**Kick-off: robotic floor mop**

A consumer brand wants a small robot that wipes dust and hair off hard floors while the owner does something else. We make it under contract and the brand sells it, at 100,000 a year. It belongs to a range with white faceted bodies and dark tops, and should look it.

What it must do:

- Wipe dry tile, wood and laminate indoors at 0.15 to 0.25 m/s, and get away from walls and furniture without help.
- Keep its grip on floors with gentle rises and hollows of 2 mm, and with the normal spread in cloth thickness.
- Pass under furniture that clears 80 mm. No more than 250 mm across and 600 g, ready to run.
- Touch skirting boards and furniture with something soft first.
- Offer runs of 15 and 30 minutes, each started with one touch.
- Wipe for 1.5 hours in all on one charge. The range's rating label is fixed at 3.6 V and 1.7 W.
- Recharge within 4 hours from the brand's existing 6 V, 0.5 A charger, which has a 3.5 x 1.35 mm barrel plug.
- Let the owner renew worn-out cells at home with ones from any ordinary shop. A cell put in backwards, or one that can't be recharged, must not become a hazard.
- Survive an adult's step on its top, 600 N.
- Have a wiping cloth that comes off by hand for the washing machine.

We are a household-goods contractor. In house or at regular suppliers we have machining, sheet metal and presswork, wire and tube forming, casting, plastics and rubber moulding, extrusion, printing, textile cutting and sewing, electronics assembly, and the usual catalogue parts.

The designer's answer:

## What the floor asks

The tyres need weight to pull, and the cloth needs weight to wipe. At an estimated 500 g there are 4.9 N to share. The load cases are open floor, a blocked wall, a 2 mm rise or hollow, and a 600 N foot.

## One motor that finds its own way out

The brief asks for escape, not for a planned path.

| Choice | Option | At the brief's limits | Result |
|---|---|---|---|
| Steering | Two reversing motors and a bumper | Contact sensing all round, under a soft edge | Loses: much hardware for a path nobody asks for |
| | One motor through a freely swivelling wheel carriage | Load alone turns it | Chosen |
| Motor | In the carriage | Endless swivel twists its leads | Loses |
| | On top of the gearbox | 49 + 25 = 74 mm, before float, board and lid | Loses under 80 mm |
| | Upright beside the carriage | Fills height already there | Chosen |
| Wheel mount | Fixed | A thicker cloth lifts the tyres | Loses |
| | Sprung | 0.24 N per mm | Chosen |
| Cells | One lithium cell, 3.6 V | Not an ordinary shop item | Loses |
| | Three AA NiMH, 3.6 V | Sold everywhere | Chosen |

The motor turns an upright shaft. The shaft enters the carriage and drives the axle through a 1:1 bevel pair. On open floor the wheels roll. Against a wall the same torque swings the carriage until the way is free. The body is round, so its heading doesn't matter.

## Sharing 4.9 N between tyres and cloth

Gearbox, motor and carriage slide as one on two posts 85 mm apart. Two springs of 0.12 N/mm, shortened from 23 to 12 mm, give 2 x 1.3 N. The drive's own weight adds 0.9 N, so the tyres carry 3.5 N and the cloth 1.4 N. A 2 mm hollow leaves the tyres 3.0 N and a 2 mm rise gives them 4.0 N. Travel is 3.5 mm down and 2.5 mm up.

## When it rolls and when it swings

With cloth friction at 0.4, drag is 0.4 x 1.4 = 0.56 N. Each tyre runs 21 mm from the swivel, on a 15 mm radius. For a push F, the busier tyre carries F/2 + (15F - 2)/42, where 2 mN m is swivel friction. It slips at 0.6 x 1.75 = 1.05 N, so the carriage swings from F = 1.3 N, or 1.5 N if tyre friction is 0.7. Ordinary drag won't set it off.

Swinging takes 15 x 1.3 = 19 mN m at the shaft, and 25 mN m on a 2 mm rise with the better grip. A size 130 motor gives 0.9 mN m at 6,000 rpm. Through 47.6:1 at 70% efficiency that is 30 mN m, and about 100 mN m stalled.

The body must resist the same torque. Its cloth does so at a mean radius of 73 mm: 0.56 x 73 = 41 mN m. On the 2 mm rise this falls to 26 mN m, which leaves almost nothing in hand. Weaker springs must shift weight from tyres to cloth before release.

## Three gear stages in a narrow box

At the motor's rated load the shaft turns at 6,000 / 47.6 = 126 rpm, which gives 0.2 m/s on 30 mm wheels. On open floor the cloth's drag asks only 0.56 x 15 = 8 mN m, or 0.25 mN m at the motor. With 3 mN m at stall, its speed line then gives about 7,900 rpm, or 0.26 m/s. That is over the limit, so the controller must pulse the motor's supply to hold about 7,000 rpm: 0.26 x 7,000 / 7,900 = 0.23 m/s. The firmware doesn't do so yet. It can reckon the speed from the cells' voltage and the motor's current. When a wall or a rise pulls the motor below 7,000 rpm it must get the full supply, so the carriage keeps its torque to swing. Two equal stages would need wheels of about 83 teeth, 42 mm across at module 0.5. Three stages (12:40, 12:48, 14:50) keep the largest under 26 mm. At stall the last mesh carries 100 / 12.5 = 8 N on a 3 mm face, about 18 MPa in acetal.

The shaft runs straight in the acetal gearbox. The wheel load reaches the gearbox through a 7 mm steel washer. A ring of 28 mm radius stands 0.25 mm above the carriage and catches it if it tips.

## Stacking it under 80 mm

The axle is 15 mm up, the carriage roof ends at 32.8 mm and the gearbox cover's plate at 49.1 mm. With the drive fully up, 0.64 mm remains between the cover's screw heads and the control board. The grip's crest is at 68 mm; 70 mm is declared.

## A foot on the lid

Four props on the chassis stand 0.2 mm under the grip's wall and carry the load to the sole, past board and gears. The 2 mm wall covers about 15 mm² of each prop: 600 / 60 = 10 MPa, or 20 MPa if only two carry. Bending of the grip's 2 mm top under a heel, and a foot on the top ring alone, are still to be worked out. The cloth would have to be crushed from 3 to 0.5 mm before the drive met its upper stop.

## Cells, charging and leads

Three 0.8 Ah cells hold 2.9 Wh; 1.7 W for 1.5 hours takes 2.55 Wh. Two shoulders 6 mm apart stand before each plus contact. A pip of up to 5.5 mm passes, and a flat minus end of 7 mm or more doesn't. The controller tests the pack's resistance before charging, to refuse alkaline cells. But its limit is 0.45 ohm for all three, and one alkaline cell of about 0.2 ohm among two NiMH ones slips under it. Each cell must be tested by itself, through taps at the bridge contacts that the model lacks.

One board carries both switches, lamp, charging socket, timer and motor switch. Five leads reach it through two keyed plugs. Those from the motor have slack for the float, and none crosses the swivel.

## What each piece is made of

At 100,000 a year moulds pay for themselves, and every plastic moulding is shaped for a straight pull. Even the dome's steepest row of facets widens enough to leave its mould.

| Pieces | Material | Process | What it asks of the shape |
|---|---|---|---|
| Chassis, dome, top ring, grip, button pair, battery door, carriage cover | ABS | Injection moulding | Draft, mostly 1.6 to 2 mm walls, cored bosses |
| Skirt | TPE | Injection moulding | Soft lip, 1.4 mm |
| Gearbox halves, gears, wheel hubs | Acetal | Injection moulding | Even webs, bearings cored in place |
| Carriage | PA6 | Injection moulding | Axle slots open downward |
| Tyres | Natural rubber | Rubber moulding | Bore that strips off its core |
| Drive shaft, axle | Steel C10C | Cold heading, knurling; shaft grooved | One collar each |
| Cell contacts | Spring steel, nickel-plated | Stamping | Tongues lanced from the plate |
| Drive springs | Stainless 304 | Coiling | |
| Cloth, hook patches | Fabric | Die cutting; cloth sewn | Flat blanks |
| Control board | FR4 | Etching, placing, soldering | Two layers |

Motor, cells, plugs, pins, washer, clip, tapes and screws are bought. One 2.6 x 8 mm tapping screw serves 21 places.

## Building it and opening it again

The wheel set is pressed together first. Gears and shaft go into the gearbox base from above, and motor, washer, carriage, clip, bevel gear and wheel set from below. The drive is lowered on its posts, then springs and two washer-head screws hold it. The shell, with its board, stands beside the chassis while the plugs go in, and four screws from below close it.

The cloth hangs on five hook patches and an elastic binding that closes over the skirt's lip. It also covers most of the battery door and its screw, so changing cells means pulling it off and undoing one screw.

## Check against the brief

| Target | Verdict |
|---|---|
| 0.15 to 0.25 m/s | Missed as drawn: 0.2 m/s at the motor's rated load, but 0.26 on open floor; a pulsed supply should give 0.23 |
| Gets free unaided | Not shown; the motor gives 30 mN m against 19 to 25, but on a rise the cloth holds the body with only 26 |
| Grip over ±2 mm | To be tested; tyres keep 3.0 to 4.0 N, and the travel leaves 1.5 mm for a thicker cloth and 0.5 mm for a thinner one |
| Under 80 mm; 250 mm across | Met: 68 mm and 225 mm |
| 600 g | Met by estimate, 500 g |
| Soft first contact | Met at skirting boards, where the binding stands 9.5 mm outside the dome; missed under furniture edges 23 to 68 mm above the floor, which meet the hard shell |
| 15 and 30 minute runs | One button each; timer to be tested |
| 1.5 hours at 3.6 V, 1.7 W | To be tested; 2.9 Wh against 2.55 |
| Charge within 4 hours | Missed for a full charge: 0.25 A, cut off at 3.5 hours, gives 0.88 Ah, and the cells take about 1.2 x 0.8 = 0.96; the current must rise to about 0.3 A. Shop cells of 2 Ah take about 2.4 Ah, more than the charger's 0.5 A gives in 4 hours |
| Shop cells; wrong cells harmless | AA fits and a reversed cell is blocked; a single alkaline cell is missed, and refusal of three is to be tested |
| 600 N step | To be tested; 10 to 20 MPa at the props, grip top and ring not worked out |
| Cloth off by hand | Needs no tool; the pull, and the fit after machine washing, to be tested |

Trade-offs I accept:

- A round body with a raised cloth edge leaves about 66 mm of a square corner's diagonal unwiped.
- The cell bay isn't sealed, so the cloth must stay dry.
- After a glancing hit the robot may follow a wall for a stretch; whether it always gets away stays open until tried.
- A sharp 1 mm step asks about 19 mN m on top of the cloth's 8, so the carriage may turn away instead of climbing.

## Stairs and low furniture

Safety at stairs is missed: nothing senses them, so the robot can fall on someone below. Before release it needs floor sensors that stop it in time at an edge, and a reversing motor switch to back it away. Still to be worked out are how many sensors it takes when any side can lead, where they see past the cloth, how far the robot runs on from 0.23 m/s, and whether the free carriage backs off the way it came.

Soft first contact is missed under low furniture. Dome, top ring and grip need a soft TPE skin where it meets them. Its thickness, its hold on the ABS and its gaps round buttons and socket are still to be worked out. It adds weight and may cling under an edge, so escape must be tested with it.

The model that follows has no weaker springs, higher charging current, speed control, single-cell test, floor sensors, reversing switch or skin, and they hold up its release.

design.py (build123d, millimetres) builds the pieces and their assembly, and ends with product, the parts list, where each made piece names the folder of its shop programs. Its other words: bodies: what moves as one, the first standing still; joins: how the copies of a body hold; joints: a tree, each at 0 in the pose drawn; holds_by: the pair that keeps a setting, or hand, or load; lifted: off the floor for this move; flexible: thin and springy; stops: copies that meet at the end of a range; couples: gears, screws, belts and cables; followers: pushed along until they touch; rolls: how it runs on the floor; springs: their two ends; cables: drawn only; order: each copy with the way it comes from, and how far; show: about six seconds of the product at work; along: threaded on before the wire is fixed; limbs: a latch, tab or flap that bends as part of its piece; yearly: how many are made in a year; spec: the ratings, loads, sizes and flows of such a product; turn: leaves its place by turning; drives: what moves each axis. Part 1 of 2:

FILE: design.py
"""Robotic floor mop: a faceted dome on a plush cloth, driven by one motor through a swivelling wheel carriage."""

import functools
import math

from build123d import *


# Mouldings and screws. The shells have their origin on the swivel axis at the floor, so their heights are the product's.
WALL, THIN, RIB = 2.0, 1.6, 1.2
DRAFT, RIB_DRAFT = 1.0, 0.5
LEAD_IN = 0.3
SCREW_D, SCREW_L, HEAD_D, HEAD_H = 2.6, 8.0, 4.9, 2.16  # one tapping screw throughout
PILOT, PILOT_DEPTH, PILOT_DRAFT, CLEAR, BOSS, HEAD_ROOM = 2.1, 7.2, 0.6, 3.1, 5.6, 6.0

# Dome: radius and height of each ring of facets, from the top down
FACET_RINGS = [(71.3, 63.5), (78.5, 60.0), (85.0, 55.0), (90.7, 48.0), (95.7, 40.0), (99.2, 31.5), (101.3, 23.0)]
STUDS, STUD_HEIGHT, STUD_PHASE = 24, 0.6, 3.75
DOME_TOP, FOOT_R, SEAM_Z, SEAM_GAP = FACET_RINGS[0][1], 103.0, 20.0, 0.6
DOME_ROOM = [(100.2, 19.2), (99.2, 22.8), (97.1, 30.9), (93.7, 39.0), (88.9, 46.7), (83.5, 53.4), (77.3, 58.3), (70.8, 61.5)]
DOME_MOUTH_R = 61.8
SCREW_ANGLES = (40, 140, 215, 325)  # uneven, so that the shells go together one way only
PILLAR_R, PILLAR_Z, PILLAR_CORE, RING_SCREW_R, RING_BOSS_Z = 80.0, 44.0, 12.0, 67.2, 57.0

# Top ring and grip
RING_R, RING_EDGE_Z, DISH_R, DISH_EDGE_Z, DISH_DEPTH = 71.0, 64.8, 62.0, 66.0, 15.0
HEIGHT, ROUND_R, ROUND_DEPTH, WING_TIP_Z = 68.0, 32.5, 2.5, 63.5
WAIST_R, WING_R, WING_ROOT, WING_ANGLE, NECK_R, CORNER_R = 33.2, 53.5, (26.0, 18.0), 66.0, 12.0, 3.5
GRIP_LEAN, GRIP_GAP, BLEND = 15.0, 0.3, 0.6
RIM_RELIEF, GATE_PAD = 0.5, (40.0, 0.0)
GRIP_FOOT_Z, GRIP_EAR, EAR_W = 52.0, (45.5, 32.0), 8.0
JACK_Y, JACK_HOLE, LAMP_Y, LAMP_HOLE = 26.0, 6.0, 17.0, 3.3
RECESS_JACK_R, RECESS_LAMP_R, RECESS_DEPTH = 4.3, 2.8, 0.5
KEY_SMALL, KEY_SMALL_R, KEY_LARGE, KEY_LARGE_R = (6.2, 40.7), 3.5, (18.3, 37.7), 5.1
KEY_BACK_R, KEY_BELLY_R, KEY_GAP, KEY_PROUD = 60.0, 30.0, 0.3, 0.5
KEY_ARM_Z, KEY_ARM_T, KEY_ARM_W, KEY_EYE, KEY_FLANGE, KEY_LIFT = 61.5, 1.0, 3.0, 8.6, 1.2, 0.4

# Control board and what stands on it
BOARD_Z, BOARD_T, BOARD_W, BOARD_FRONT, BOARD_BACK, BOARD_CORNER = 56.0, 1.6, 52.0, -16.0, 53.0, 3.0
KEY_POST, KEY_SWITCH = (15.0, 13.0), (13.0, 39.0)
BOARD_SCREWS = [(-KEY_POST[0], KEY_POST[1]), KEY_POST, (0.0, 48.7)]
SWITCH_H, SWITCH_TRAVEL, LAMP_SPACER = 5.0, 0.25, 5.0
PLUG_PITCH, SOCKET_W, SOCKET_H, SOCKET_OFFSET, PLUG_H = 2.0, 4.5, 6.0, 0.55, 8.0  # JST PH, top entry
SOCKET_X, SOCKET_Y = 21.5, -9.5  # under the board: the cells' on the left, the motor's on the right

# Skirt, cloth and binding
OUTER_R, BINDING_T, BINDING_Z, BINDING_TOP, BINDING_INNER_R = 112.5, 1.0, 17.0, 23.0, 107.2
CLOTH_T, CLOTH_HOLE_R, SEWN = 3.0, 50.0, 3.0  # the opening, and the edge whose pile the binding's seam presses flat
# Radius, height and swell of each ring of the cloth's back: the pile as two staggered rows of soft tufts
TUFTS, CLOTH_RINGS = 60, [(93.0, CLOTH_T, 0), (98.0, 4.4, 0.6), (102.4, 6.6, 1.1), (106.0, 9.3, 0), (108.4, 12.6, -0.95), (108.8, BINDING_Z, -0.4), (109.0, BINDING_Z + SEWN, 0)]
SKIRT_T, SKIRT_R, SKIRT_HOOK = 1.4, 108.8, 1.5
HEM_T, HEM_W = 0.5, 6.0
PATCH, PATCH_CORNER, PATCH_R, PATCHES, PATCH_SINK = (25.0, 20.0, 1.0), 3.0, 69.5, 5, 0.7  # sunk in the sole, so that only their hooks reach into the cloth

# Floating drive. Gearbox and carriage slide on two posts, where two springs of 1.3 N press them down.
# With the drive's own 0.9 N the wheels carry 3.5 N, give or take 0.25 N for each mm of cloth or floor, and the sole presses the cloth with the rest.
PLATE_Z, DROOP, BUMP = 35.5, 3.5, 2.5
GUIDE_X, GUIDE_D, GUIDE_CORE, GUIDE_PLAY, GUIDE_SLOT, GUIDE_FOOT_Z, GUIDE_SLEEVE_D = 42.5, 6.4, 3.8, 0.3, 0.6, 13.0, 10.2
SPRING_WIRE, SPRING_D, SPRING_COILS, SPRING_FREE, SPRING_L, SPRING_CUP, FLANGE = 0.5, 8.2, 10, 23.0, 12.0, 8.6, (10.0, 0.8)
SPRING_Z = PLATE_Z + THIN
GUIDE_TOP = SPRING_Z + SPRING_L

# Chassis, whose flat sole lies on the cloth's back
FLOOR_Z, FLAT_R, RIM_R, KNEE_Z = CLOTH_T, 92.5, 101.5, 11.5
DECK_Z, RIM_Z = FLOOR_Z + WALL, SEAM_Z - SEAM_GAP - SKIRT_T
WELL_R, WELL_WALL, WELL_Z, WELL_LIP, WELL_LIP_GAP = 32.0, 1.8, PLATE_Z - DROOP, 5.5, 0.8
PLATE_R = WELL_R + WELL_WALL + WELL_LIP_GAP + RIB
PROP_R, PROP_D, PROP_Z = 42.5, 8.2, GRIP_FOOT_Z - 0.2
FLOOR_RIBS, FLOOR_RIB_H, TAIL_POCKET = (0, 70, 110, 180) + SCREW_ANGLES, 4.0, (13.0, 0.6)
LEAD_D, PRONG, FORK_H, MOTOR_FORK, CELL_FORK = 1.3, 2.0, 9.0, (42.0, 52.0), (-8.0, -54.0)

# Cell bay for three IEC HR6 (AA) cells, its door and contacts
CELL_D, CELL_L, CELL_PIP, CELL_PITCH, CELL_Z = 14.3, 50.3, 1.5, 15.0, FLOOR_Z + 14.0
BAY_Y, BAY_W, BAY_Z, BAY_WALL = -61.0, 45.4, CELL_Z + 7.5, 1.8
CONTACT_T, CONTACT_REACH, CONTACT_W, CONTACT_H, CONTACT_SLOT, CONTACT_LIP = 0.3, 2.4, 12.4, 19.5, 0.45, 1.2
BARB, BARB_L, BARB_X = 0.3, 2.5, CONTACT_H - 4
TONGUE_W, TONGUE_ROOT, TONGUE_L, TONGUE_TIP, TONGUE_GAP, TONGUE_BACK, CONTACT_BEND_R = 4.0, 1.8, 10.8, 1.2, 0.6, 40.0, 1.2  # a cell meets the slot's lips before the short tip meets the wall
TONGUE_FREE, TAG_W, TAG_L, TAG_HOLE = 5.0, 3.0, 8.0, 1.4  # a free tongue stands so many degrees further out, for cells of 49.2 to 50.5
BAY_L = CELL_L + 2 * CONTACT_REACH
# Two shoulders stand 0.45 before each free plus tongue: the pip (5.5 across at most, 1 high at least) passes, the flat minus end (7 across at least) doesn't
SHOULDER_FACE, SHOULDER_GAP, SHOULDER_W, SHOULDER_L, SHOULDER_NOSE = 3.85, 6.0, 2.4, 11.0, 3.5
MARK_X, MARK, MARK_DEPTH = 15.0, (6.0, 1.2), 0.3
RIBBON_W, RIBBON_T, RIBBON_TAB = 10.0, 0.2, 5.0
PROBE, PROBE_D, PROBE_L, PROBE_Z = (20.5, BAY_Y - CELL_PITCH / 2), 3.0, 9.5, CELL_Z + 3.1
DOOR_T, DOOR_W, DOOR_HEEL, DOOR_TOE, DOOR_SCREW_X, DOOR_NOSE_R, DOOR_PLAY = 1.8, 47.8, -33.4, 29.4, 35.4, 7.0, 0.25
DOOR_CUP_D, DOOR_HEAD_ROOM, HOOK_W, HOOK_Y, HOOK_L = 8.8, 2.4, 8.0, 12.0, 1.5
DOOR_CUP_Z = FLOOR_Z + DOOR_HEAD_ROOM + THIN

# Gear train, 12:40, 12:48 and 14:50, in line along y from the motor to the drive shaft
MODULE, SHIFT, BACKLASH, PRESSURE_ANGLE = 0.5, 0.3, 0.1, 20.0
STAGES = [(12, 40), (12, 48), (14, 50)]
SECOND_Y = MODULE * sum(STAGES[2]) / 2
FIRST_Y = SECOND_Y + MODULE * sum(STAGES[1]) / 2
MOTOR_Y = FIRST_Y + MODULE * sum(STAGES[0]) / 2
RATIO = math.prod(wheel / pinion for pinion, wheel in STAGES)
GEAR_Z, GEAR_FACE, GEAR_H, GEAR_WEB, END_PLAY = PLATE_Z + 3.5, 3.0, 7.0, 1.4, 0.4
PIN_D, PIN_L, PIN_Z, PIN_PLAY, RUNNING, PRESS = 2.0, 12.0, PLATE_Z + 0.9, 0.05, 0.15, 0.06
BOX_R, BOX_END_Y, BOX_Z, BOX_SCREWS = 15.0, 39.0, PLATE_Z + 12.0, [(0.0, -18.6), (-18.6, 33.5), (18.6, 33.5)]
MOTOR_D, MOTOR_FLATS, MOTOR_L, MOTOR_COLLAR, MOTOR_TAIL, MOTOR_SHAFT = 20.1, 15.1, 25.0, (6.15, 1.7), (9.9, 2.3), (2.0, 9.4)  # size 130
MOTOR_TAG_X, MOTOR_TAG_Z, SLEEVE_L = 4.0, -22.5, 10.0
MOTOR_HOLE_PITCH, MOTOR_HOLE_DEPTH, MOTOR_SCREW, MOTOR_SCREW_CLEAR = 12.3, 3.0, (2.0, 4.0), 2.4
MOTOR_RPM, MOTOR_RATED, MOTOR_STALL, EFFICIENCY = 6000, 0.0009, 0.003, 0.7

# Carriage, shafts and wheels
SHAFT_D, COLLAR_D, COLLAR_L, SHAFT_TOP, AXLE_L, AXLE_END_D = 3.0, 4.6, 1.0, BOX_Z + 1.5, 45.0, 2.6
CLIP_GROOVE, CLIP_D, CLIP_T, WASHER = 2.3, 6.0, 0.6, (3.2, 7.0, 0.5)  # DIN 6799 clip, ISO 7089 washer
BEVEL_MODULE, BEVEL_TEETH, BEVEL_FRONT, BEVEL_BACK, BEVEL_HUB_END, BEVEL_R, HUB_D = 1.0, 16, 6.0, 10.8, 11.5, 8.3, 6.4
MESH_OUT, MESH_IN = 0.1, 0.15  # how far each mitre gear can back out of mesh, and how far the axle's can go in
WHEEL_R, TRACK, TYRE_W, TREAD_TEETH, TREAD_DEPTH, HUB_R, BEAD = 15.0, 42.0, 6.0, 36, 0.7, 12.0, (0.8, 1.6)
TYRE_KEYS, TYRE_STRETCH = 6, 0.3
DRUM_R, DRUM_TOP, DRUM_CLEARANCE, DRUM_HUB_TOP, DRUM_SCREW_Y = 30.5, 32.8, 4.0, PLATE_Z - WASHER[2], 22.0
STEADY_R, STEADY_GAP = 28.0, 0.25
BEARING_X, BEARING_T, BEARING_W, BEARING_DROP, BEARING_FLOAT = BEVEL_HUB_END + MESH_OUT, 2.4, 6.4, 3.0, 0.4
SHAFT_FOOT, CLIP_Z = WHEEL_R + BEVEL_FRONT, WHEEL_R + BEVEL_HUB_END
DRUM_Z, DRUM_CUP_Z = DRUM_CLEARANCE + THIN, DRUM_CLEARANCE + DOOR_HEAD_ROOM + THIN
HUB_NOSE = BEARING_X + BEARING_T + MESH_IN - TRACK / 2

UP = (Align.CENTER, Align.CENTER, Align.MIN)


def polar(r, degrees):
    return r * math.cos(math.radians(degrees)), r * math.sin(math.radians(degrees))


def lean(height, degrees=DRAFT):
    """How far a drafted wall moves over that height."""
    return abs(height) * math.tan(math.radians(degrees))


def level(z, down=False):
    return Plane((0, 0, z), x_dir=(1, 0, 0), z_dir=(0, 0, -1 if down else 1))


def half_section(*points):
    """A half section through the axis, as (radius, height) corners."""
    with BuildSketch(Plane.XZ) as half:
        Polygon(*points, align=None)
    return half.sketch


def pegs(places, d, tip, root, mode=Mode.ADD, draft=DRAFT):
    """Upright bosses or holes, d across at the height tip and widening toward the height root."""
    ends = (d / 2, d / 2 + lean(root - tip, draft))
    with Locations(*[(x, y, min(tip, root)) for x, y in places]):
        if draft:
            Cone(*(ends if tip < root else ends[::-1]), abs(root - tip), align=UP, mode=mode)
        else:
            Cylinder(d / 2, abs(root - tip), align=UP, mode=mode)


def holes(places, d, bottom, mouth, lead_in=LEAD_IN):
    """Cored holes with a chamfer at the mouth."""
    pegs(places, d, bottom, mouth, Mode.SUBTRACT, 0)
    if lead_in:
        pegs(places, d, mouth + math.copysign(lead_in, bottom - mouth), mouth, Mode.SUBTRACT, 45)


def pilots(places, mouth, way):
    """Holes for the tapping screws, of the pilot's size at half their depth; they run up (1) or down (-1) from the mouth."""
    taper = lean(PILOT_DEPTH, PILOT_DRAFT)
    pegs(places, PILOT - taper, mouth + way * PILOT_DEPTH, mouth, Mode.SUBTRACT, PILOT_DRAFT)
    pegs(places, PILOT, mouth + way * LEAD_IN, mouth, Mode.SUBTRACT, 45)


CENTRE = [(0.0, 0.0)]
PILLARS = [polar(PILLAR_R, a) for a in SCREW_ANGLES]
RING_SCREWS = [polar(RING_SCREW_R, a) for a in SCREW_ANGLES]
PROPS = [polar(PROP_R, a) for a in SCREW_ANGLES]
GUIDES = [(i * GUIDE_X, 0.0) for i in (-1, 1)]
PATCH_PLACES = [Rot(0, 0, 360 * k / PATCHES - 90) * Pos(PATCH_R) for k in range(PATCHES)]  # the first lies on the door
MOTOR_HOLES = [(i * MOTOR_HOLE_PITCH / 2, 0.0) for i in (-1, 1)]
MOTOR_SCREWS = [(x, MOTOR_Y) for x, y in MOTOR_HOLES]
GRIP_EARS = [(i * GRIP_EAR[0], j * GRIP_EAR[1]) for j in (1, -1) for i in (1, -1)]
KEY_POSTS = BOARD_SCREWS[:2]
KEY_SWITCHES = [(i * KEY_SWITCH[0], KEY_SWITCH[1]) for i in (-1, 1)]
GEAR_PINS = [(0.0, FIRST_Y), (0.0, SECOND_Y)]
DRUM_SCREWS = [(0.0, j * DRUM_SCREW_Y) for j in (1, -1)]
DOOR_SCREW = [(DOOR_SCREW_X, BAY_Y)]


# ---------------------------------------------------------------- the skin

def faceted_skin():
    """Six rows of triangles: low diamond studs whose corners are sunk and whose points stand proud."""
    count, rings = 2 * STUDS, []
    for i, (r, z) in enumerate(FACET_RINGS):
        (r0, z0), (r1, z1) = FACET_RINGS[max(i - 1, 0)], FACET_RINGS[min(i + 1, len(FACET_RINGS) - 1)]
        relief = STUD_HEIGHT / 2 * math.hypot(r1 - r0, z1 - z0) / (z0 - z1) * (0 < i < len(FACET_RINGS) - 1)
        rings.append([Vector(*polar(r + (relief if (i + k) % 2 else -relief), STUD_PHASE + 360 * k / count), z) for k in range(count)])
    faces = [rings[0], rings[-1]]
    for i, (upper, lower) in enumerate(zip(rings, rings[1:])):
        for k in range(count):
            a, b, c, d = upper[k - 1], upper[k], lower[k], lower[k - 1]
            faces += [(a, b, c), (a, c, d)] if (i + k) % 2 else [(a, b, d), (b, c, d)]
    return Solid(Shell([Face(Wire.make_polygon(corners)) for corners in faces])).fix()


def dome_room(grow=0.0):
    with BuildSketch(Plane.XZ) as room:
        points = [(r + grow, z + grow * (z > SEAM_Z)) for r, z in DOME_ROOM]
        with BuildLine():
            Line(points[0], points[1])
            ThreePointArc(points[1], points[3], points[5])
            ThreePointArc(points[5], points[6], points[7])
            Polyline(points[-1], (0, points[-1][1]), (0, points[0][1]), points[0])
        make_face()
    return room.sketch


def make_dome():
    (last_r, last_z), lip_z = FACET_RINGS[-1], DOME_ROOM[0][1]
    with BuildPart() as bosses:  # for the chassis screws
        pegs(PILLARS, BOSS, PILLAR_Z, DOME_TOP)
        revolve(dome_room(0.5), Axis.Z, mode=Mode.INTERSECT)
    with BuildPart() as dome:
        add(faceted_skin())
        # Plain foot, and the lip that presses the skirt on the chassis rim
        revolve(half_section((0, last_z + 2), (last_r - 1.1, last_z + 2), (FOOT_R, SEAM_Z + 0.8), (FOOT_R, SEAM_Z), (RIM_R + 0.3, SEAM_Z), (RIM_R + 0.3, lip_z), (0, lip_z)), Axis.Z)
        revolve(dome_room(), Axis.Z, mode=Mode.SUBTRACT)
        # Sunk cups for the top ring's bosses
        pegs(RING_SCREWS, BOSS + 0.4 + 2 * THIN, RING_BOSS_Z - WALL, DOME_TOP - WALL / 2)
        pegs(RING_SCREWS, BOSS + 0.4, RING_BOSS_Z, DOME_TOP, Mode.SUBTRACT, 2 * DRAFT)
        holes(RING_SCREWS, CLEAR, RING_BOSS_Z, RING_BOSS_Z - WALL, 0)
        holes(CENTRE, 2 * DOME_MOUTH_R, DOME_TOP - WALL, DOME_TOP)
        add(bosses.part)
        pilots(PILLARS, PILLAR_Z, 1)
        pegs(PILLARS, PILOT - 0.3, PILLAR_Z + PILLAR_CORE, PILLAR_Z + PILOT_DEPTH, Mode.SUBTRACT)
    return dome.part


def dish_arc(sink, reach):
    """The dish's face, or one that much under it, from the axis out to reach."""
    bowl = (DISH_R ** 2 + DISH_DEPTH ** 2) / (2 * DISH_DEPTH)
    radius, centre = bowl + sink, DISH_EDGE_Z - DISH_DEPTH + bowl
    return RadiusArc((0, centre - radius), (reach, centre - math.sqrt(radius ** 2 - reach ** 2)), -radius)


def under_dish(sink):
    with BuildSketch(Plane.XZ) as half:
        with BuildLine():
            arc = dish_arc(sink, DISH_R)
            Polyline(arc @ 1, (DISH_R, PILLAR_Z), (0, PILLAR_Z), arc @ 0)
        make_face()
    return half.sketch


@functools.cache
def grip_outline():
    """The round with its two wings, at the height of its crest."""
    with BuildSketch() as outline:
        x, y = WING_ROOT
        dx, dy = polar(WING_R, WING_ANGLE)
        Polygon((x, -y), (x, y), (x + dx, y + dy), (-x - dx, y + dy), (-x, y), (-x, -y), (-x - dx, -y - dy), (x + dx, -y - dy), align=None)
        Circle(WING_R, mode=Mode.INTERSECT)
        Circle(WAIST_R)
        fillet(outline.vertices().filter_by(lambda v: abs(v.Y) > WAIST_R and abs(v.X) > x), CORNER_R)
        fillet(outline.vertices().filter_by(lambda v: 1 < abs(v.Y) < WAIST_R), NECK_R)
    return outline.sketch


def grip_foot(grow=0.0, z=GRIP_FOOT_Z):
    """The outline where the leaning wall has come down to z."""
    with BuildSketch(level(z)) as foot:
        add(grip_outline())
        offset(amount=lean(HEIGHT - z, GRIP_LEAN) + grow)
    return foot.sketch


def make_top_ring():
    with BuildPart() as bosses:  # for the grip, and a pad for the gate
        pegs(GRIP_EARS, BOSS, GRIP_FOOT_Z + WALL, DISH_EDGE_Z)
        pegs([GATE_PAD], 4.0, GRIP_FOOT_Z + WALL, DISH_EDGE_Z)
        revolve(under_dish(WALL / 2), Axis.Z, mode=Mode.INTERSECT)
    with BuildPart() as ring:
        # Dish and bevelled rim; under it a relief over the dome's gate and a spigot for its mouth
        spigot, foot, relief = DOME_MOUTH_R - 0.25, DOME_TOP - 2.5, DOME_TOP + RIM_RELIEF
        with BuildSketch(Plane.XZ) as section:
            with BuildLine():
                dish, under = dish_arc(0, DISH_R), dish_arc(WALL, spigot - RIB)
                Polyline(dish @ 1, (RING_R, RING_EDGE_Z), (RING_R, DOME_TOP), (RING_R - 2, DOME_TOP), (RING_R - 4, relief), (spigot, relief),
                         (spigot, foot + LEAD_IN), (spigot - LEAD_IN, foot), (spigot - RIB + 0.05, foot), under @ 1)
                Line(dish @ 0, under @ 0)
            make_face()
            fillet(section.vertices().filter_by(lambda v: v.X > RING_R - 1 and v.Y > relief), BLEND)
            fillet(section.vertices().sort_by(Axis.Y)[-1], 3 * BLEND)
        revolve(axis=Axis.Z)
        extrude(grip_foot(GRIP_GAP, GRIP_FOOT_Z - 4), HEIGHT - GRIP_FOOT_Z + 4, taper=GRIP_LEAN, mode=Mode.SUBTRACT)
        # Bosses for the dome
        pegs(RING_SCREWS, BOSS, RING_BOSS_Z, relief)
        pilots(RING_SCREWS, RING_BOSS_Z, 1)
        add(bosses.part)
        pilots(GRIP_EARS, GRIP_FOOT_Z + WALL, 1)
    return ring.part


def grip_crown(sink=0.0):
    """All that lies under the hollow round and the falling wings, or under a face that much lower."""
    reach = WING_R + 7
    fall = (HEIGHT - WING_TIP_Z) / (WING_R + 1 - ROUND_R)
    crest, tip = (ROUND_R, HEIGHT - sink), (reach, HEIGHT - sink - fall * (reach - ROUND_R))
    middle = (0, HEIGHT - sink - ROUND_DEPTH)
    with BuildSketch(Plane.XZ) as half:
        with BuildLine():
            RadiusArc(middle, crest, -(ROUND_R ** 2 + ROUND_DEPTH ** 2) / (2 * ROUND_DEPTH))
            Polyline(crest, tip, (reach, GRIP_FOOT_Z - 8), (0, GRIP_FOOT_Z - 8), middle)
        make_face()
    return half.sketch


def key_outline(grow=0.0, z=0.0):
    """Both buttons: a small and a large round end, joined by a full back and a hollow belly."""
    small, large, span = Vector(KEY_SMALL), Vector(KEY_LARGE), math.dist(KEY_SMALL, KEY_LARGE)
    along = (large - small) / span

    def flank(a, b):
        t = (a * a - b * b + span * span) / (2 * span)
        centre = small + along * t + Vector(along.Y, -along.X) * math.sqrt(a * a - t * t)
        return (small - centre).normalized(), (large - centre).normalized()

    back = flank(KEY_BACK_R - KEY_SMALL_R, KEY_BACK_R - KEY_LARGE_R)
    belly = flank(KEY_BELLY_R + KEY_SMALL_R, KEY_BELLY_R + KEY_LARGE_R)
    r, big = KEY_SMALL_R + grow, KEY_LARGE_R + grow
    with BuildSketch(level(z)) as keys:
        with BuildLine():
            ThreePointArc(small + back[0] * r, small - along * r, small - belly[0] * r)
            RadiusArc(small - belly[0] * r, large - belly[1] * big, KEY_BELLY_R - grow)
            ThreePointArc(large - belly[1] * big, large + along * big, large + back[1] * big)
            RadiusArc(large + back[1] * big, small + back[0] * r, -KEY_BACK_R - grow)
        make_face()
        mirror(about=Plane.YZ)
    return keys.sketch


def grip_body(inset=0.0):
    with BuildPart() as body:
        extrude(grip_foot(-inset / math.cos(math.radians(GRIP_LEAN))), HEIGHT - GRIP_FOOT_Z + 0.5 - inset, taper=GRIP_LEAN)
        revolve(grip_crown(inset), Axis.Z, mode=Mode.INTERSECT)
    return body.part


def jack_recess():
    """The shallow drop-shaped hollow that holds socket and lamp."""
    slope = math.degrees(math.asin((RECESS_JACK_R - RECESS_LAMP_R) / (JACK_Y - LAMP_Y)))
    (x0, y0), (x1, y1) = polar(RECESS_JACK_R, -slope), polar(RECESS_LAMP_R, -slope)
    y0, y1 = y0 + JACK_Y, y1 + LAMP_Y
    with BuildPart() as recess:
        with BuildSketch(level(KEY_ARM_Z)):
            with BuildLine():
                ThreePointArc((x0, y0), (0, JACK_Y + RECESS_JACK_R), (-x0, y0))
                Line((-x0, y0), (-x1, y1))
                ThreePointArc((-x1, y1), (0, LAMP_Y - RECESS_LAMP_R), (x1, y1))
                Line((x1, y1), (x0, y0))
            make_face()
        extrude(amount=HEIGHT - KEY_ARM_Z, dir=(0, 0, 1))
        revolve(grip_crown(RECESS_DEPTH), Axis.Z, mode=Mode.SUBTRACT)
    return recess.part


def make_grip():
    with BuildPart() as inside:
        # Board bosses, with stop ribs over the button eyes
        pegs(BOARD_SCREWS, BOSS, BOARD_Z, HEIGHT)
        with BuildSketch(level(KEY_ARM_Z + KEY_ARM_T)):
            with Locations(*KEY_POSTS):
                Rectangle(KEY_EYE, 1.0)
        extrude(amount=HEIGHT - KEY_ARM_Z - KEY_ARM_T, taper=-DRAFT)
        revolve(grip_crown(WALL / 2), Axis.Z, mode=Mode.INTERSECT)
    with BuildPart() as grip:
        add(grip_body())
        flanks = grip.faces().filter_by(lambda f: f.bounding_box().min.Z < GRIP_FOOT_Z + 1)
        fillet(flanks.edges().filter_by(lambda e: e.bounding_box().min.Z > GRIP_FOOT_Z + 1), BLEND)
        add(jack_recess(), mode=Mode.SUBTRACT)
        # Ears under the top ring
        with BuildSketch(level(GRIP_FOOT_Z)):
            with Locations(*[(0, j * GRIP_EAR[1]) for j in (1, -1)]):
                SlotCenterToCenter(2 * GRIP_EAR[0], EAR_W)
        extrude(amount=WALL)
        add(grip_body(WALL), mode=Mode.SUBTRACT)
        add(inside.part)
        holes(GRIP_EARS, CLEAR, GRIP_FOOT_Z + WALL, GRIP_FOOT_Z, 0)
        pilots(BOARD_SCREWS, BOARD_Z, 1)
        extrude(key_outline(KEY_GAP, KEY_ARM_Z), HEIGHT - KEY_ARM_Z, mode=Mode.SUBTRACT)
        holes([(0, JACK_Y)], JACK_HOLE, HEIGHT, KEY_ARM_Z, 0)
        holes([(0, LAMP_Y)], LAMP_HOLE, HEIGHT, KEY_ARM_Z, 0)
    return grip.part


def key_caps(inset=0.0, foot=KEY_ARM_Z):
    with BuildPart() as caps:
        extrude(key_outline(-inset, foot), HEIGHT + 1 - foot, taper=DRAFT)
        revolve(grip_crown(inset - KEY_PROUD), Axis.Z, mode=Mode.INTERSECT)
    return caps.part


def key_flanges(inset=0.0):
    """A cap that is pressed at one end hinges on the panel by its flange at the other"""
    with BuildPart() as flanges:
        extrude(key_outline(KEY_FLANGE - inset, KEY_ARM_Z), HEIGHT - KEY_ARM_Z, taper=DRAFT)
        revolve(grip_crown(WALL + KEY_LIFT + inset), Axis.Z, mode=Mode.INTERSECT)
    return flanges.part


def make_button_pair():
    with BuildPart() as pair:
        add(key_caps())
        fillet(pair.edges().filter_by(lambda e: e.bounding_box().min.Z > KEY_ARM_Z + 1), 0.7)
        add(key_flanges())
        # Spring arms and the bar that links them
        with BuildSketch(level(KEY_ARM_Z)):
            with Locations(*[(x, (y + KEY_SWITCH[1]) / 2) for x, y in KEY_POSTS]):
                Rectangle(KEY_ARM_W, KEY_SWITCH[1] - KEY_POST[1])
            with Locations((0, KEY_POST[1] - (KEY_EYE - KEY_ARM_W) / 2)):
                Rectangle(2 * KEY_POST[0], KEY_ARM_W)
        extrude(amount=KEY_ARM_T)
        add(key_caps(RIB), mode=Mode.SUBTRACT)
        add(key_flanges(KEY_ARM_T), mode=Mode.SUBTRACT)
        # Stems on the switches, and eyes on the board bosses
        pegs(KEY_SWITCHES, 2.4, BOARD_Z + SWITCH_H, HEIGHT - 2)
        pegs(KEY_POSTS, KEY_EYE - 0.2, BOARD_Z, KEY_ARM_Z + KEY_ARM_T)
        pegs(KEY_POSTS, BOSS + 0.15, BOARD_Z, KEY_ARM_Z + KEY_ARM_T, Mode.SUBTRACT)
        pegs(KEY_POSTS, BOSS + 0.3, KEY_ARM_Z + KEY_ARM_T - 0.4, KEY_ARM_Z + KEY_ARM_T, Mode.SUBTRACT, 45)
    return pair.part


def make_skirt():
    top, inner, trough = RIM_Z + SKIRT_T, RIM_R + 0.1, BINDING_Z - 1.4
    lip = RIM_R - WALL - 0.2
    hook = [(lip - RIB, top), (lip - RIB + 0.05, RIM_Z - SKIRT_HOOK), (lip - 0.1, RIM_Z - SKIRT_HOOK), (lip, RIM_Z)]  # over the chassis rim
    with BuildPart() as skirt:
        revolve(half_section(*hook, (inner, RIM_Z), (inner + 0.1, trough - SKIRT_T), (FOOT_R + 0.8, trough - SKIRT_T), (SKIRT_R, BINDING_Z - RIB), (SKIRT_R, BINDING_Z),
                        (FOOT_R + 0.8, trough), (FOOT_R + 0.1, trough), (FOOT_R, top - 0.4), (FOOT_R - 0.4, top)), Axis.Z)
    return skirt.part


def cloth_bowl(grow=0.0):
    """The tufted bowl that the cloth's back lies on, or the one that far outside it."""
    rings, steps, ends = [], 4 * TUFTS, {0: Vector(1, 0), len(CLOTH_RINGS) - 1: Vector(0, 1)}
    for i, (r, z, swell) in enumerate(CLOTH_RINGS):
        along = ends[i] if i in ends else Vector(CLOTH_RINGS[i + 1][:2]) - Vector(CLOTH_RINGS[i - 1][:2])
        out = along.normalized() * grow
        points = [Vector(*polar(r + out.Y + swell * math.cos(k * math.pi / 2), 360 * k / steps), z - out.X) for k in range(steps)]
        rings.append(Face(Wire([Edge.make_spline(points, periodic=True, parameters=list(range(steps + 1)))])))
    with BuildPart() as bowl:
        loft(rings)
    return bowl.part


def cloth_plug():
    """What keeps the cloth open under the carriage."""
    r, edge = CLOTH_HOLE_R, CLOTH_T + 0.5
    with BuildSketch(Plane.XZ) as half:
        with BuildLine():
            arc = RadiusArc((r, CLOTH_T - edge), (r + edge, CLOTH_T), edge)
            Polyline(arc @ 1, (r + edge, BINDING_Z), (0, BINDING_Z), (0, -2 * CLOTH_T), (r, -2 * CLOTH_T), arc @ 0)
        make_face()
    return half.sketch


def make_cloth():
    with BuildPart() as cloth:
        add(cloth_bowl(CLOTH_T))
        add(cloth_bowl(), mode=Mode.SUBTRACT)
        revolve(cloth_plug(), Axis.Z, mode=Mode.SUBTRACT)
    return cloth.part


def binding_fold(inset=0.0, foot=BINDING_Z):
    """The tape's section, folded over the cloth's edge."""
    radius = 1.5
    centre = Vector(OUTER_R - radius, BINDING_TOP - radius)
    reach = Vector(BINDING_INNER_R, BINDING_Z) - centre
    out = Vector(polar(1, math.degrees(math.atan2(reach.Y, reach.X) - math.acos(radius / reach.length))))
    crest = centre + out * (radius - inset)
    heel = crest + Vector(-out.Y, out.X) * ((foot - crest.Y) / out.X)
    with BuildSketch(Plane.XZ) as fold:
        with BuildLine():
            Polyline(crest, heel, (OUTER_R - inset, foot), (OUTER_R - inset, centre.Y))
            ThreePointArc((OUTER_R - inset, centre.Y), (centre.X, BINDING_TOP - inset), crest)
        make_face()
    return fold.sketch


def make_binding():
    """Fold-over elastic, cut 8% short and stretched as it is sewn on: it gathers the cloth's rim and draws it in over the skirt's lip."""
    with BuildPart() as binding:
        revolve(binding_fold(), Axis.Z)
        revolve(binding_fold(BINDING_T), Axis.Z, mode=Mode.SUBTRACT)
    return binding.part


def make_hem():
    """Tape folded round the edge of the cloth's opening; its seam presses it into the pile"""
    with BuildPart() as hem:
        with BuildSketch(Plane.XZ):
            with Locations((CLOTH_HOLE_R + HEM_W, CLOTH_T / 2)):
                SlotCenterToCenter(2 * HEM_W, CLOTH_T)
                SlotCenterToCenter(2 * HEM_W, CLOTH_T - 2 * HEM_T, mode=Mode.SUBTRACT)
                Rectangle(4 * HEM_W, 2 * CLOTH_T, align=(Align.MIN, Align.CENTER), mode=Mode.SUBTRACT)
        revolve(axis=Axis.Z)
    return hem.part


def patch_outline(places, z, grow):
    with BuildSketch(level(z)) as outline:
        with Locations(*places):
            RectangleRounded(PATCH[0] + 2 * grow, PATCH[1] + 2 * grow, PATCH_CORNER + grow)
    return outline.sketch


def make_hook_patch():
    with BuildPart() as patch:
        with BuildSketch():
            RectangleRounded(*PATCH[:2], PATCH_CORNER)
        extrude(amount=PATCH[2])
    return patch.part


# ---------------------------------------------------------------- chassis and cell bay

def chassis_bowl(inset=0.0):
    slope = math.atan2(KNEE_Z - FLOOR_Z, RIM_R - FLAT_R)
    knee = (RIM_R - lean(RIM_Z - KNEE_Z) - inset, KNEE_Z + inset * math.tan(math.pi / 4 - slope / 2))
    with BuildSketch(Plane.XZ) as half:
        Polygon((0, FLOOR_Z + inset), (FLAT_R - inset * math.tan(slope / 2), FLOOR_Z + inset), knee, (RIM_R - inset, RIM_Z), (0, RIM_Z), align=None)
        fillet(half.vertices().filter_by(lambda v: v.X > 1 and v.Y < RIM_Z - 1), 4 - inset)
    return half.sketch


def door_outline(grow=0.0, z=FLOOR_Z, y=BAY_Y):
    with BuildSketch(level(z)) as outline:
        with Locations(((DOOR_HEEL + DOOR_TOE) / 2, y)):
            RectangleRounded(DOOR_TOE - DOOR_HEEL + 2 * grow, DOOR_W + 2 * grow, 2 + grow)
        with Locations((DOOR_SCREW_X - DOOR_NOSE_R, y)):
            SlotCenterToCenter(2 * DOOR_NOSE_R, 2 * (DOOR_NOSE_R + grow))
    return outline.sketch


def bay_block(grow=0.0):
    """The bay's plan at its roof, to be extruded downward with draft."""
    with BuildSketch(level(BAY_Z + grow, down=True)) as plan:
        with Locations((0, -BAY_Y)):
            RectangleRounded(BAY_L + 2 * grow, BAY_W + 2 * grow, max(grow, 0.5))
    return plan.sketch


# Each end of the bay holds a bridge over two cells and an end contact: side, middle along y, cells spanned
CONTACTS = [(side, BAY_Y + side * shift * CELL_PITCH, cells) for side in (1, -1) for shift, cells in ((0.5, 2), (-1, 1))]
TAGS = [(side * (BAY_L - CONTACT_T) / 2, y) for side, y, cells in CONTACTS if cells == 1]
# Each cell: the side of its plus pole, and its middle along y
CELLS = [(side, BAY_Y + j * CELL_PITCH) for j, side in ((1, -1), (0, 1), (-1, -1))]


def shoulder():
    """A rib that hangs from the bay's roof with its face toward -x, and ends in a slope that leads the cell past it."""
    back, thick, slim = CONTACT_SLOT + RIB - 0.3, SHOULDER_FACE - CONTACT_SLOT - RIB + 0.3, lean(SHOULDER_L, RIB_DRAFT)
    with BuildPart() as rib:
        for drop, inset, nose in ((0, 0, 0), (SHOULDER_L, slim, 0), (SHOULDER_L + SHOULDER_NOSE, 1.5 * slim, 1.2)):
            with BuildSketch(level(BAY_Z - drop)):
                with Locations((BAY_L / 2 - back - inset, 0)):
                    Rectangle(thick - 2 * inset - nose, SHOULDER_W - 2 * inset, align=(Align.MAX, Align.CENTER))
        loft(ruled=True)
    return rib.part


def make_chassis():
    ledge, depth = FLOOR_Z + DOOR_T, BAY_Z - FLOOR_Z
    with BuildPart() as ribs:
        for angle in FLOOR_RIBS:
            with BuildSketch(level(DECK_Z + FLOOR_RIB_H, down=True)):
                with Locations(Rot(0, 0, -angle) * Pos((WELL_R + RIM_R) / 2)):
                    Rectangle(RIM_R - WELL_R, 1.0)
            extrude(amount=FLOOR_RIB_H + 0.5, taper=-DRAFT)
        revolve(chassis_bowl(WALL / 2), Axis.Z, mode=Mode.INTERSECT)
    with BuildPart() as chassis:
        revolve(chassis_bowl(), Axis.Z)
        revolve(chassis_bowl(WALL), Axis.Z, mode=Mode.SUBTRACT)
        add(ribs.part)
        extrude(patch_outline(PATCH_PLACES[1:], DECK_Z, WALL), PATCH_SINK)
        # Wheel well, whose rim stops the drive when the robot is lifted, and the posts that guide the drive
        pegs(CENTRE, 2 * (WELL_R + WELL_WALL), WELL_Z, DECK_Z)
        pegs(GUIDES, GUIDE_D, GUIDE_TOP, DECK_Z, draft=RIB_DRAFT)
        chamfer(chassis.edges().filter_by(GeomType.CIRCLE).filter_by_position(Axis.Z, GUIDE_TOP - 0.01, GUIDE_TOP + 0.01), LEAD_IN)
        # Props under the grip's wall take a foot's weight down to the sole; each is tied to the well by a web
        pegs(PROPS, PROP_D, PROP_Z, DECK_Z, draft=RIB_DRAFT)
        web = WELL_Z - WELL_LIP - 1.5
        for angle in SCREW_ANGLES:
            with BuildSketch(level(web, down=True)):
                with Locations(Rot(0, 0, -angle) * Pos((WELL_R + PROP_R) / 2)):
                    Rectangle(PROP_R - WELL_R, RIB)
            extrude(amount=web - DECK_Z, taper=-RIB_DRAFT)
        # Pillars under the dome's bosses
        pegs(PILLARS, HEAD_ROOM + 2 * THIN, PILLAR_Z + 1.5, DECK_Z)
        # Cell bay, the thermistor's collar, door ledge and the door screw's boss
        extrude(bay_block(BAY_WALL), BAY_Z + BAY_WALL - DECK_Z, taper=-RIB_DRAFT)
        pegs([PROBE], PROBE_D + 2 * RIB, BAY_Z + BAY_WALL + WALL, BAY_Z + BAY_WALL)
        extrude(door_outline(WALL, ledge), WALL)
        pegs(DOOR_SCREW, DOOR_CUP_D + 0.8 + 2 * THIN, DOOR_CUP_Z + THIN, DECK_Z)
        pegs(DOOR_SCREW, BOSS, DOOR_CUP_Z + PILOT_DEPTH + THIN, DOOR_CUP_Z)
        # Forks that pinch the leads, to keep a light pull off their solder, and room for the motor's tail
        for (x, y), foot, across in ((MOTOR_FORK, DECK_Z, (0, 1)), (CELL_FORK, BAY_Z + BAY_WALL, (1, 0))):
            pegs([(x + i * across[0] * (LEAD_D + PRONG) / 2, y + i * across[1] * (LEAD_D + PRONG) / 2) for i in (1, -1)], PRONG, foot + FORK_H, foot)
        pegs([(0, MOTOR_Y)], TAIL_POCKET[0], DECK_Z - TAIL_POCKET[1], DECK_Z, Mode.SUBTRACT, 45)
        # Cored from below
        pegs(CENTRE, 2 * WELL_R, WELL_Z, FLOOR_Z, Mode.SUBTRACT)
        pegs(GUIDES, GUIDE_CORE, GUIDE_TOP - PILOT_DEPTH, FLOOR_Z, Mode.SUBTRACT, RIB_DRAFT)
        pilots(GUIDES, GUIDE_TOP, -1)
        pegs(PROPS, PROP_D - 2 * THIN, PROP_Z - WALL, FLOOR_Z, Mode.SUBTRACT, RIB_DRAFT)
        extrude(patch_outline(PATCH_PLACES[1:], FLOOR_Z, LEAD_IN), PATCH_SINK, mode=Mode.SUBTRACT)
        pegs(PILLARS, HEAD_ROOM, PILLAR_Z - WALL, FLOOR_Z, Mode.SUBTRACT)
        holes(PILLARS, BOSS + 0.5, PILLAR_Z, PILLAR_Z + 1.5, 0.5)
        holes(PILLARS, CLEAR, PILLAR_Z - WALL, PILLAR_Z, 0)
        extrude(door_outline(DOOR_PLAY), DOOR_T, mode=Mode.SUBTRACT)
        pegs(DOOR_SCREW, DOOR_CUP_D + 0.8, DOOR_CUP_Z, ledge, Mode.SUBTRACT)
        pilots(DOOR_SCREW, DOOR_CUP_Z, 1)
        # The room for the cells; each contact slides up a slot behind two lips
        with BuildSketch(level(BAY_Z, down=True)):
            with Locations((0, -BAY_Y)):
                RectangleRounded(BAY_L - 2 * (CONTACT_SLOT + RIB), BAY_W, 0.5)
            for side, y, cells in CONTACTS:
                width = CONTACT_W + (cells - 1) * CELL_PITCH
                with Locations((side * (BAY_L - CONTACT_SLOT) / 2, -y)):
                    Rectangle(CONTACT_SLOT, width + 0.1)
                with Locations((side * (BAY_L / 2 - CONTACT_REACH), -y)):
                    Rectangle(2 * CONTACT_REACH, width - 2 * CONTACT_LIP)
        extrude(amount=depth, taper=-RIB_DRAFT, mode=Mode.SUBTRACT)
        with Locations(*[(x - math.copysign(0.35, x), y, BAY_Z) for x, y in TAGS]):
            Box(1.0, TAG_W + 0.4, BAY_WALL, align=UP, mode=Mode.SUBTRACT)
        holes([PROBE], PROBE_D + 0.1, BAY_Z, BAY_Z + BAY_WALL + WALL)
        # Shoulders that keep a reversed cell off each plus tongue, and the signs of the poles in the roof
        for side, y in CELLS:
            with Locations(*[Pos(0, y + j * (SHOULDER_GAP + SHOULDER_W) / 2) * Rot(0, 0, 90 - 90 * side) for j in (1, -1)]):
                add(shoulder())
            with BuildSketch(level(BAY_Z)):
                with Locations((MARK_X, y), (-MARK_X, y)):
                    Rectangle(*MARK)
                with Locations((side * MARK_X, y)):
                    Rectangle(*MARK, rotation=90)
            extrude(amount=MARK_DEPTH, mode=Mode.SUBTRACT)
        # Ribs between the cells, on either side of the ribbon
        with BuildSketch(level(BAY_Z - 4)):
            with Locations((0, BAY_Y)):
                with GridLocations(RIBBON_W + 14, CELL_PITCH, 2, 2):
                    Rectangle(11, 1.0)
        extrude(amount=4, taper=-DRAFT)
        # Windows through which the door's hooks reach onto the deck
        for j in (1, -1):
            with Locations((DOOR_HEEL - DOOR_PLAY, BAY_Y + j * HOOK_Y, ledge)):
                Box(4.0, HOOK_W + 0.6, WALL, align=(Align.MIN, Align.CENTER, Align.MIN), mode=Mode.SUBTRACT)
            with Locations((DOOR_HEEL - DOOR_PLAY, BAY_Y + j * HOOK_Y, DECK_Z)):
                Box(2 * WALL, HOOK_W + 0.6, WALL, align=UP, mode=Mode.SUBTRACT)
    return chassis.part


def make_battery_door():
    cup, patch = [(DOOR_SCREW_X, 0)], [Pos(0, -BAY_Y) * PATCH_PLACES[0]]
    with BuildPart() as door:
        extrude(door_outline(z=0, y=0), DOOR_T)
        pegs(cup, DOOR_CUP_D, DOOR_CUP_Z - FLOOR_Z, DOOR_T)
        pegs(cup, HEAD_ROOM, DOOR_HEAD_ROOM, 0, Mode.SUBTRACT)
        holes(cup, CLEAR, DOOR_CUP_Z - FLOOR_Z, DOOR_HEAD_ROOM, 0)
        extrude(patch_outline(patch, DOOR_T, 1.0), PATCH_SINK)
        extrude(patch_outline(patch, 0, LEAD_IN), PATCH_SINK, mode=Mode.SUBTRACT)
        # A rib under each cell
        with BuildSketch(level(CELL_Z - CELL_D / 2 - 0.05 - FLOOR_Z, down=True)):
            with GridLocations(0, CELL_PITCH, 1, 3):
                Rectangle(CELL_L - 10, 1.0)
        extrude(amount=CELL_Z - CELL_D / 2 - 0.05 - FLOOR_Z - DOOR_T, taper=-DRAFT)
        # Two hooks at the heel
        for j in (1, -1):
            with BuildSketch(Plane.XZ.offset(j * HOOK_Y)):
                with Locations((DOOR_HEEL, 0)):
                    Polygon((0, DOOR_T), (1.5, DOOR_T), (1.4, WALL + 1.0), (0.9, WALL + 1.5), (-HOOK_L, WALL + 1.3), (-HOOK_L, WALL + 0.35), (-0.8, WALL + 0.05), (0, WALL + 0.05), align=None)
            extrude(amount=HOOK_W / 2, both=True)
    return door.part


def make_pull_ribbon():
    """Stuck to the roof at one end, it passes behind the three cells; a pull at its tab rolls them out."""
    last, r = CELLS[-1][1], BAY_Z - CELL_Z - RIBBON_T / 2
    tab_z = FLOOR_Z + DOOR_T + PATCH_SINK + 1.0
    with BuildPart() as ribbon:
        with BuildSketch(Plane.YZ):
            with BuildLine():
                Line((CELLS[0][1] + CELL_D / 2 - 1, CELL_Z + r), (last, CELL_Z + r))
                TangentArc((last, CELL_Z + r), (last - r, CELL_Z), tangent=(-1, 0))
                FilletPolyline((last - r, CELL_Z), (last - r, tab_z), (last - r + RIBBON_TAB, tab_z), radius=2)
            trace(line_width=RIBBON_T)
        extrude(amount=RIBBON_W / 2, both=True)
    return ribbon.part


def tongue_path(angle):
    """Middle line of a contact's tongue as (out, up) points: root, start of the straight, its end, the crest, end of the bend, tip."""
    r, a, b = CONTACT_BEND_R + CONTACT_T / 2, math.radians(angle), math.radians(angle - TONGUE_BACK)
    way = lambda t: Vector(math.sin(t), math.cos(t))
    side = lambda t: Vector(math.cos(t), -math.sin(t))
    root = Vector(CONTACT_T / 2, TONGUE_ROOT)
    start = root + (side(0) - side(a)) * r
    end = start + way(a) * TONGUE_L
    turned = end + (side(b) - side(a)) * r
    return root, start, end, end + (side(0) - side(a)) * r, turned, turned + way(b) * TONGUE_TIP


TONGUE_ANGLE = min((a / 10 for a in range(50, 300)), key=lambda a: abs(tongue_path(a)[3].X + CONTACT_T / 2 - CONTACT_REACH))
TONGUE_FLAT = TONGUE_L + TONGUE_TIP + math.radians(TONGUE_ANGLE + TONGUE_BACK) * (CONTACT_BEND_R + CONTACT_T / 2)


def contact(cells):
    """A plate that lies on z = 0, with a lanced spring tongue for each cell and two barbs that bite its slot."""
    half = (CONTACT_W + (cells - 1) * CELL_PITCH) / 2
    middles = [(k - (cells - 1) / 2) * CELL_PITCH for k in range(cells)]
    root, start, end, crest, turned, tip = [Vector(p.Y, p.X) for p in tongue_path(TONGUE_ANGLE)]
    with BuildPart() as plate:
        with BuildSketch():
            RectangleRounded(CONTACT_H, 2 * half, 0.6, align=(Align.MIN, Align.CENTER))
            Polygon((BARB_X, -half - BARB), (BARB_X + BARB_L, -half), (BARB_X + BARB_L, half), (BARB_X, half + BARB), align=None)
            if cells == 1:
                with Locations((CONTACT_H + TAG_L - TAG_W / 2, 0)):
                    Rectangle(TAG_L, TAG_W, align=(Align.MAX, Align.CENTER))
                    Circle(TAG_W / 2)
                    Circle(TAG_HOLE / 2, mode=Mode.SUBTRACT)
            with Locations(*[(TONGUE_ROOT, y) for y in middles]):
                Rectangle(TONGUE_FLAT + TONGUE_GAP, TONGUE_W + 2 * TONGUE_GAP, align=(Align.MIN, Align.CENTER), mode=Mode.SUBTRACT)
        extrude(amount=CONTACT_T)
        for y in middles:
            with BuildSketch(Plane.XZ.offset(y)):
                with BuildLine():
                    TangentArc(root, start, tangent=(1, 0))
                    Line(start, end)
                    ThreePointArc(end, crest, turned)
                    Line(turned, tip)
                trace(line_width=CONTACT_T)
            extrude(amount=TONGUE_W / 2, both=True)
    return plate.part


def make_bridge_contact():
    return contact(2)


def make_end_contact():
    return contact(1)


# ---------------------------------------------------------------- gearbox

def flank(module, teeth, shift):
    """Radius and half angle of an involute tooth at its root, at the start and middle of its flank, and at its tip."""
    pitch, angle = module * teeth / 2, math.radians(PRESSURE_ANGLE)
    base, root, tip = pitch * math.cos(angle), pitch + module * (shift - 1.25), pitch + module * (shift + 1)
    involute = lambda r: math.tan(math.acos(base / r)) - math.acos(base / r)
    thickness = module * (math.pi / 2 + 2 * shift * math.tan(angle)) - BACKLASH * module / MODULE / 2
    half = lambda r: thickness / (2 * pitch) + involute(pitch) - involute(r)
    start = max(base, root + 0.3 * module)
    foot = (half(start) * start + 0.12 * module) / root
    return [(root, foot), *[(r, half(r)) for r in (start, (start + tip) / 2, tip)]]


def toothed(teeth, pinion, z=0.0):
    """A spur gear's outline. A pinion has a tooth toward -y, a wheel a gap toward +y."""
    points, step, edges = flank(MODULE, teeth, SHIFT if pinion else -SHIFT), 360 / teeth, []
    at = lambda k, i, side: Vector(*polar(points[i][0], (-90 if pinion else 90 + step / 2) + k * step + side * math.degrees(points[i][1])), z)
    for k in range(teeth):
        edges += [Edge.make_line(at(k, 0, -1), at(k, 1, -1)), Edge.make_three_point_arc(at(k, 1, -1), at(k, 2, -1), at(k, 3, -1)),
                  Edge.make_line(at(k, 3, -1), at(k, 3, 1)), Edge.make_three_point_arc(at(k, 3, 1), at(k, 2, 1), at(k, 1, 1)),
                  Edge.make_line(at(k, 1, 1), at(k, 0, 1)), Edge.make_line(at(k, 0, 1), at(k + 1, 0, -1))]
    return Face(Wire(edges))


def make_pinion():
    with BuildPart() as pinion:
        extrude(toothed(STAGES[0][0], True), GEAR_FACE + 1.5, dir=(0, 0, 1))
        holes(CENTRE, MOTOR_SHAFT[0] - PRESS / 2, GEAR_FACE + 1.5, 0)
    return pinion.part


def wheel_blank(teeth):
    """A wheel on z = 0, cored from above to an even web."""
    rim = flank(MODULE, teeth, -SHIFT)[0][0] - GEAR_WEB
    with BuildPart() as wheel:
        extrude(toothed(teeth, False), GEAR_FACE, dir=(0, 0, 1))
        revolve(half_section((4.4, GEAR_FACE), (4.6, GEAR_WEB), (rim - 0.2, GEAR_WEB), (rim, GEAR_FACE)), Axis.Z, mode=Mode.SUBTRACT)
    return wheel.part


def cluster(stage):
    with BuildPart() as gear:
        add(wheel_blank(STAGES[stage][1]))
        extrude(toothed(STAGES[stage + 1][0], True, GEAR_FACE), GEAR_H - GEAR_FACE, dir=(0, 0, 1))
        holes(CENTRE, PIN_D + RUNNING, GEAR_H, 0)
    return gear.part


def make_first_gear():
    return cluster(0)


def make_second_gear():
    return cluster(1)

def make_output_gear():
    with BuildPart() as gear:
        add(wheel_blank(STAGES[2][1]))
        pegs(CENTRE, BOSS, GEAR_H, GEAR_FACE)
        holes(CENTRE, COLLAR_D + 0.3, COLLAR_L, 0, 0)
        holes(CENTRE, SHAFT_D - PRESS, GEAR_H, COLLAR_L)
    return gear.part


def box_outline(grow, z, down=False):
    with BuildSketch(level(z, down)) as outline:
        with Locations((0, BOX_END_Y / (-2 if down else 2))):
            SlotCenterToCenter(BOX_END_Y, 2 * (BOX_R + grow), rotation=90)
    return outline.sketch


def motor_outline(grow, z, y=0.0):
    with BuildSketch(level(z)) as outline:
        with Locations((0, y)):
            Circle(MOTOR_D / 2 + grow)
            Rectangle(2 * MOTOR_D, MOTOR_FLATS + 2 * grow, mode=Mode.INTERSECT)
    return outline.sketch


def guide_bore(x):
    """A sleeve's bore follows its post's taper. The right one is a short slot, so that the two posts can't bind."""
    d = GUIDE_D + 2 * lean(GUIDE_TOP - GUIDE_FOOT_Z, RIB_DRAFT) + GUIDE_PLAY
    with BuildPart() as bore:
        for z, grow in ((GUIDE_FOOT_Z, 2 * LEAD_IN), (GUIDE_FOOT_Z + LEAD_IN, 0), (SPRING_Z, -2 * lean(SPRING_Z - GUIDE_FOOT_Z, RIB_DRAFT))):
            with BuildSketch(level(z)):
                with Locations((x, 0)):
                    if x > 0:
                        SlotCenterToCenter(GUIDE_SLOT, d + grow)
                    else:
                        Circle((d + grow) / 2)
        loft(ruled=True)
    return bore.part


def make_gearbox_base():
    """A tray for the gears, on a round plate that floats over the wheel well."""
    floor, seat, motor = PLATE_Z + THIN, GEAR_Z - END_PLAY / 2, [(0, MOTOR_Y)]
    lip, cup = PLATE_R - RIB, SPRING_CUP + 2 * RIB
    with BuildPart() as base:
        with BuildSketch(level(PLATE_Z)):
            Circle(PLATE_R)
            SlotCenterToCenter(2 * GUIDE_X, cup + 1)
        extrude(amount=THIN)
        extrude(box_outline(THIN, BOX_Z, down=True), BOX_Z - PLATE_Z, taper=-DRAFT)
        pegs(BOX_SCREWS, BOSS, BOX_Z, PLATE_Z)
        # A lip laps over the well and keeps lint out
        revolve(half_section((lip - 0.1, PLATE_Z), (lip, PLATE_Z - WELL_LIP), (PLATE_R - 0.1, PLATE_Z - WELL_LIP), (PLATE_R, PLATE_Z)), Axis.Z)
        # Long sleeves for the guide posts; over them, cups for the springs, whose rims end the travel under the screws' flanges
        pegs(GUIDES, GUIDE_SLEEVE_D, GUIDE_FOOT_Z, PLATE_Z, draft=RIB_DRAFT)
        pegs(GUIDES, cup, GUIDE_TOP - BUMP, floor, draft=RIB_DRAFT)
        # A rib ties them to the tray, and a web to the lip
        with BuildSketch(level(floor + FLOOR_RIB_H, down=True)):
            Rectangle(2 * GUIDE_X, RIB)
        extrude(amount=FLOOR_RIB_H, taper=-DRAFT)
        with BuildSketch(level(PLATE_Z - WELL_LIP + 0.5)):
            with GridLocations(GUIDE_X + lip + RIB / 2, 0, 2, 1):
                Rectangle(GUIDE_X - lip - RIB / 2, RIB)
        extrude(amount=WELL_LIP - 0.5, taper=-DRAFT)
        pegs(GUIDES, SPRING_CUP, SPRING_Z, GUIDE_TOP - BUMP, Mode.SUBTRACT, RIB_DRAFT)
        add([guide_bore(x) for x, y in GUIDES], mode=Mode.SUBTRACT)
        extrude(box_outline(0, BOX_Z, down=True), BOX_Z - floor, taper=DRAFT, mode=Mode.SUBTRACT)
        pilots(BOX_SCREWS, BOX_Z, -1)
        pegs(BOX_SCREWS, CLEAR, BOX_Z - PILOT_DEPTH, PLATE_Z, Mode.SUBTRACT)
        # Sleeve and screw holes for a size 130 motor
        extrude(motor_outline(0.3 + RIB, PLATE_Z - SLEEVE_L, MOTOR_Y), SLEEVE_L, taper=-RIB_DRAFT)
        extrude(motor_outline(0.3, PLATE_Z - SLEEVE_L, MOTOR_Y), SLEEVE_L, taper=DRAFT, mode=Mode.SUBTRACT)
        holes(motor, MOTOR_COLLAR[0] + 0.1, floor, PLATE_Z)
        holes(MOTOR_SCREWS, MOTOR_SCREW_CLEAR, floor, PLATE_Z, 0)
        # Seats of the gear pins, and the drive shaft's lower bearing
        pegs(GEAR_PINS, PIN_D + 2 * RIB, seat, floor)
        holes(GEAR_PINS, PIN_D + PIN_PLAY, PIN_Z, seat)
        pegs(CENTRE, HUB_D, seat, floor)
        holes(CENTRE, SHAFT_D + RUNNING, PLATE_Z, seat)
        # The weight goes through the small washer at the shaft; this ring stands just clear of the carriage and catches it when it tips
        land = DRUM_TOP + STEADY_GAP
        revolve(half_section((STEADY_R + 0.1, PLATE_Z), (STEADY_R, land), (STEADY_R - RIB + 0.1, land), (STEADY_R - RIB, PLATE_Z)), Axis.Z)
    return base.part


def make_gearbox_cover():
    seat, top = GEAR_Z + GEAR_H + END_PLAY / 2, BOX_Z + THIN
    with BuildPart() as cover:
        extrude(box_outline(THIN, BOX_Z), THIN)
        pegs(BOX_SCREWS, BOSS + 1.6, top, BOX_Z, draft=0)
        # A lip sets the cover on the tray
        extrude(box_outline(-0.06, BOX_Z, down=True), 1.2, taper=4 * DRAFT)
        chamfer(cover.faces().sort_by(Axis.Z)[0].edges(), LEAD_IN)
        extrude(box_outline(-0.06 - RIB, BOX_Z, down=True), 1.2, mode=Mode.SUBTRACT)
        holes(BOX_SCREWS, CLEAR, BOX_Z, top, 0)
        pegs(GEAR_PINS, PIN_D + 2 * RIB, seat, BOX_Z)
        pegs(GEAR_PINS, PIN_D + 2 * RIB, top + 0.6, top)
        holes(GEAR_PINS, PIN_D + 2 * PIN_PLAY, PIN_Z + PIN_L + 0.3, seat)
        pegs(CENTRE, BOSS, seat, BOX_Z)
        holes(CENTRE, SHAFT_D + RUNNING, top, seat)
    return cover.part


def make_drive_spring():
    with BuildPart() as spring:
        Cylinder(SPRING_D / 2, SPRING_L, align=UP)
        Hole(SPRING_D / 2 - SPRING_WIRE)
    return spring.part


# ---------------------------------------------------------------- carriage and wheels

def headed_shaft(length, collar, thin=0.0):
    """Wire with chamfered ends and a collar that starts at that height; both ends are reduced over the length thin."""
    r, c = SHAFT_D / 2, COLLAR_D / 2
    e = AXLE_END_D / 2 if thin else r
    end = [(0, 0), (e - LEAD_IN, 0), (e, LEAD_IN), *([(e, thin - 0.35), (r, thin)] if thin else [])]
    return [*end, (r, collar), (c - 0.2, collar), (c, collar + 0.2), (c, collar + COLLAR_L - 0.2), (c - 0.2, collar + COLLAR_L), (r, collar + COLLAR_L), *[(x, length - z) for x, z in end[::-1]]]


AXLE_END_L = AXLE_L / 2 - BEARING_X - BEARING_T - 0.05
SHAFT_PROFILE = headed_shaft(SHAFT_TOP - SHAFT_FOOT, GEAR_Z - SHAFT_FOOT)
AXLE_PROFILE = headed_shaft(AXLE_L, AXLE_L / 2 - BEVEL_FRONT, AXLE_END_L)
GROOVE = (CLIP_Z - SHAFT_FOOT, CLIP_Z - SHAFT_FOOT + CLIP_T + 0.05)
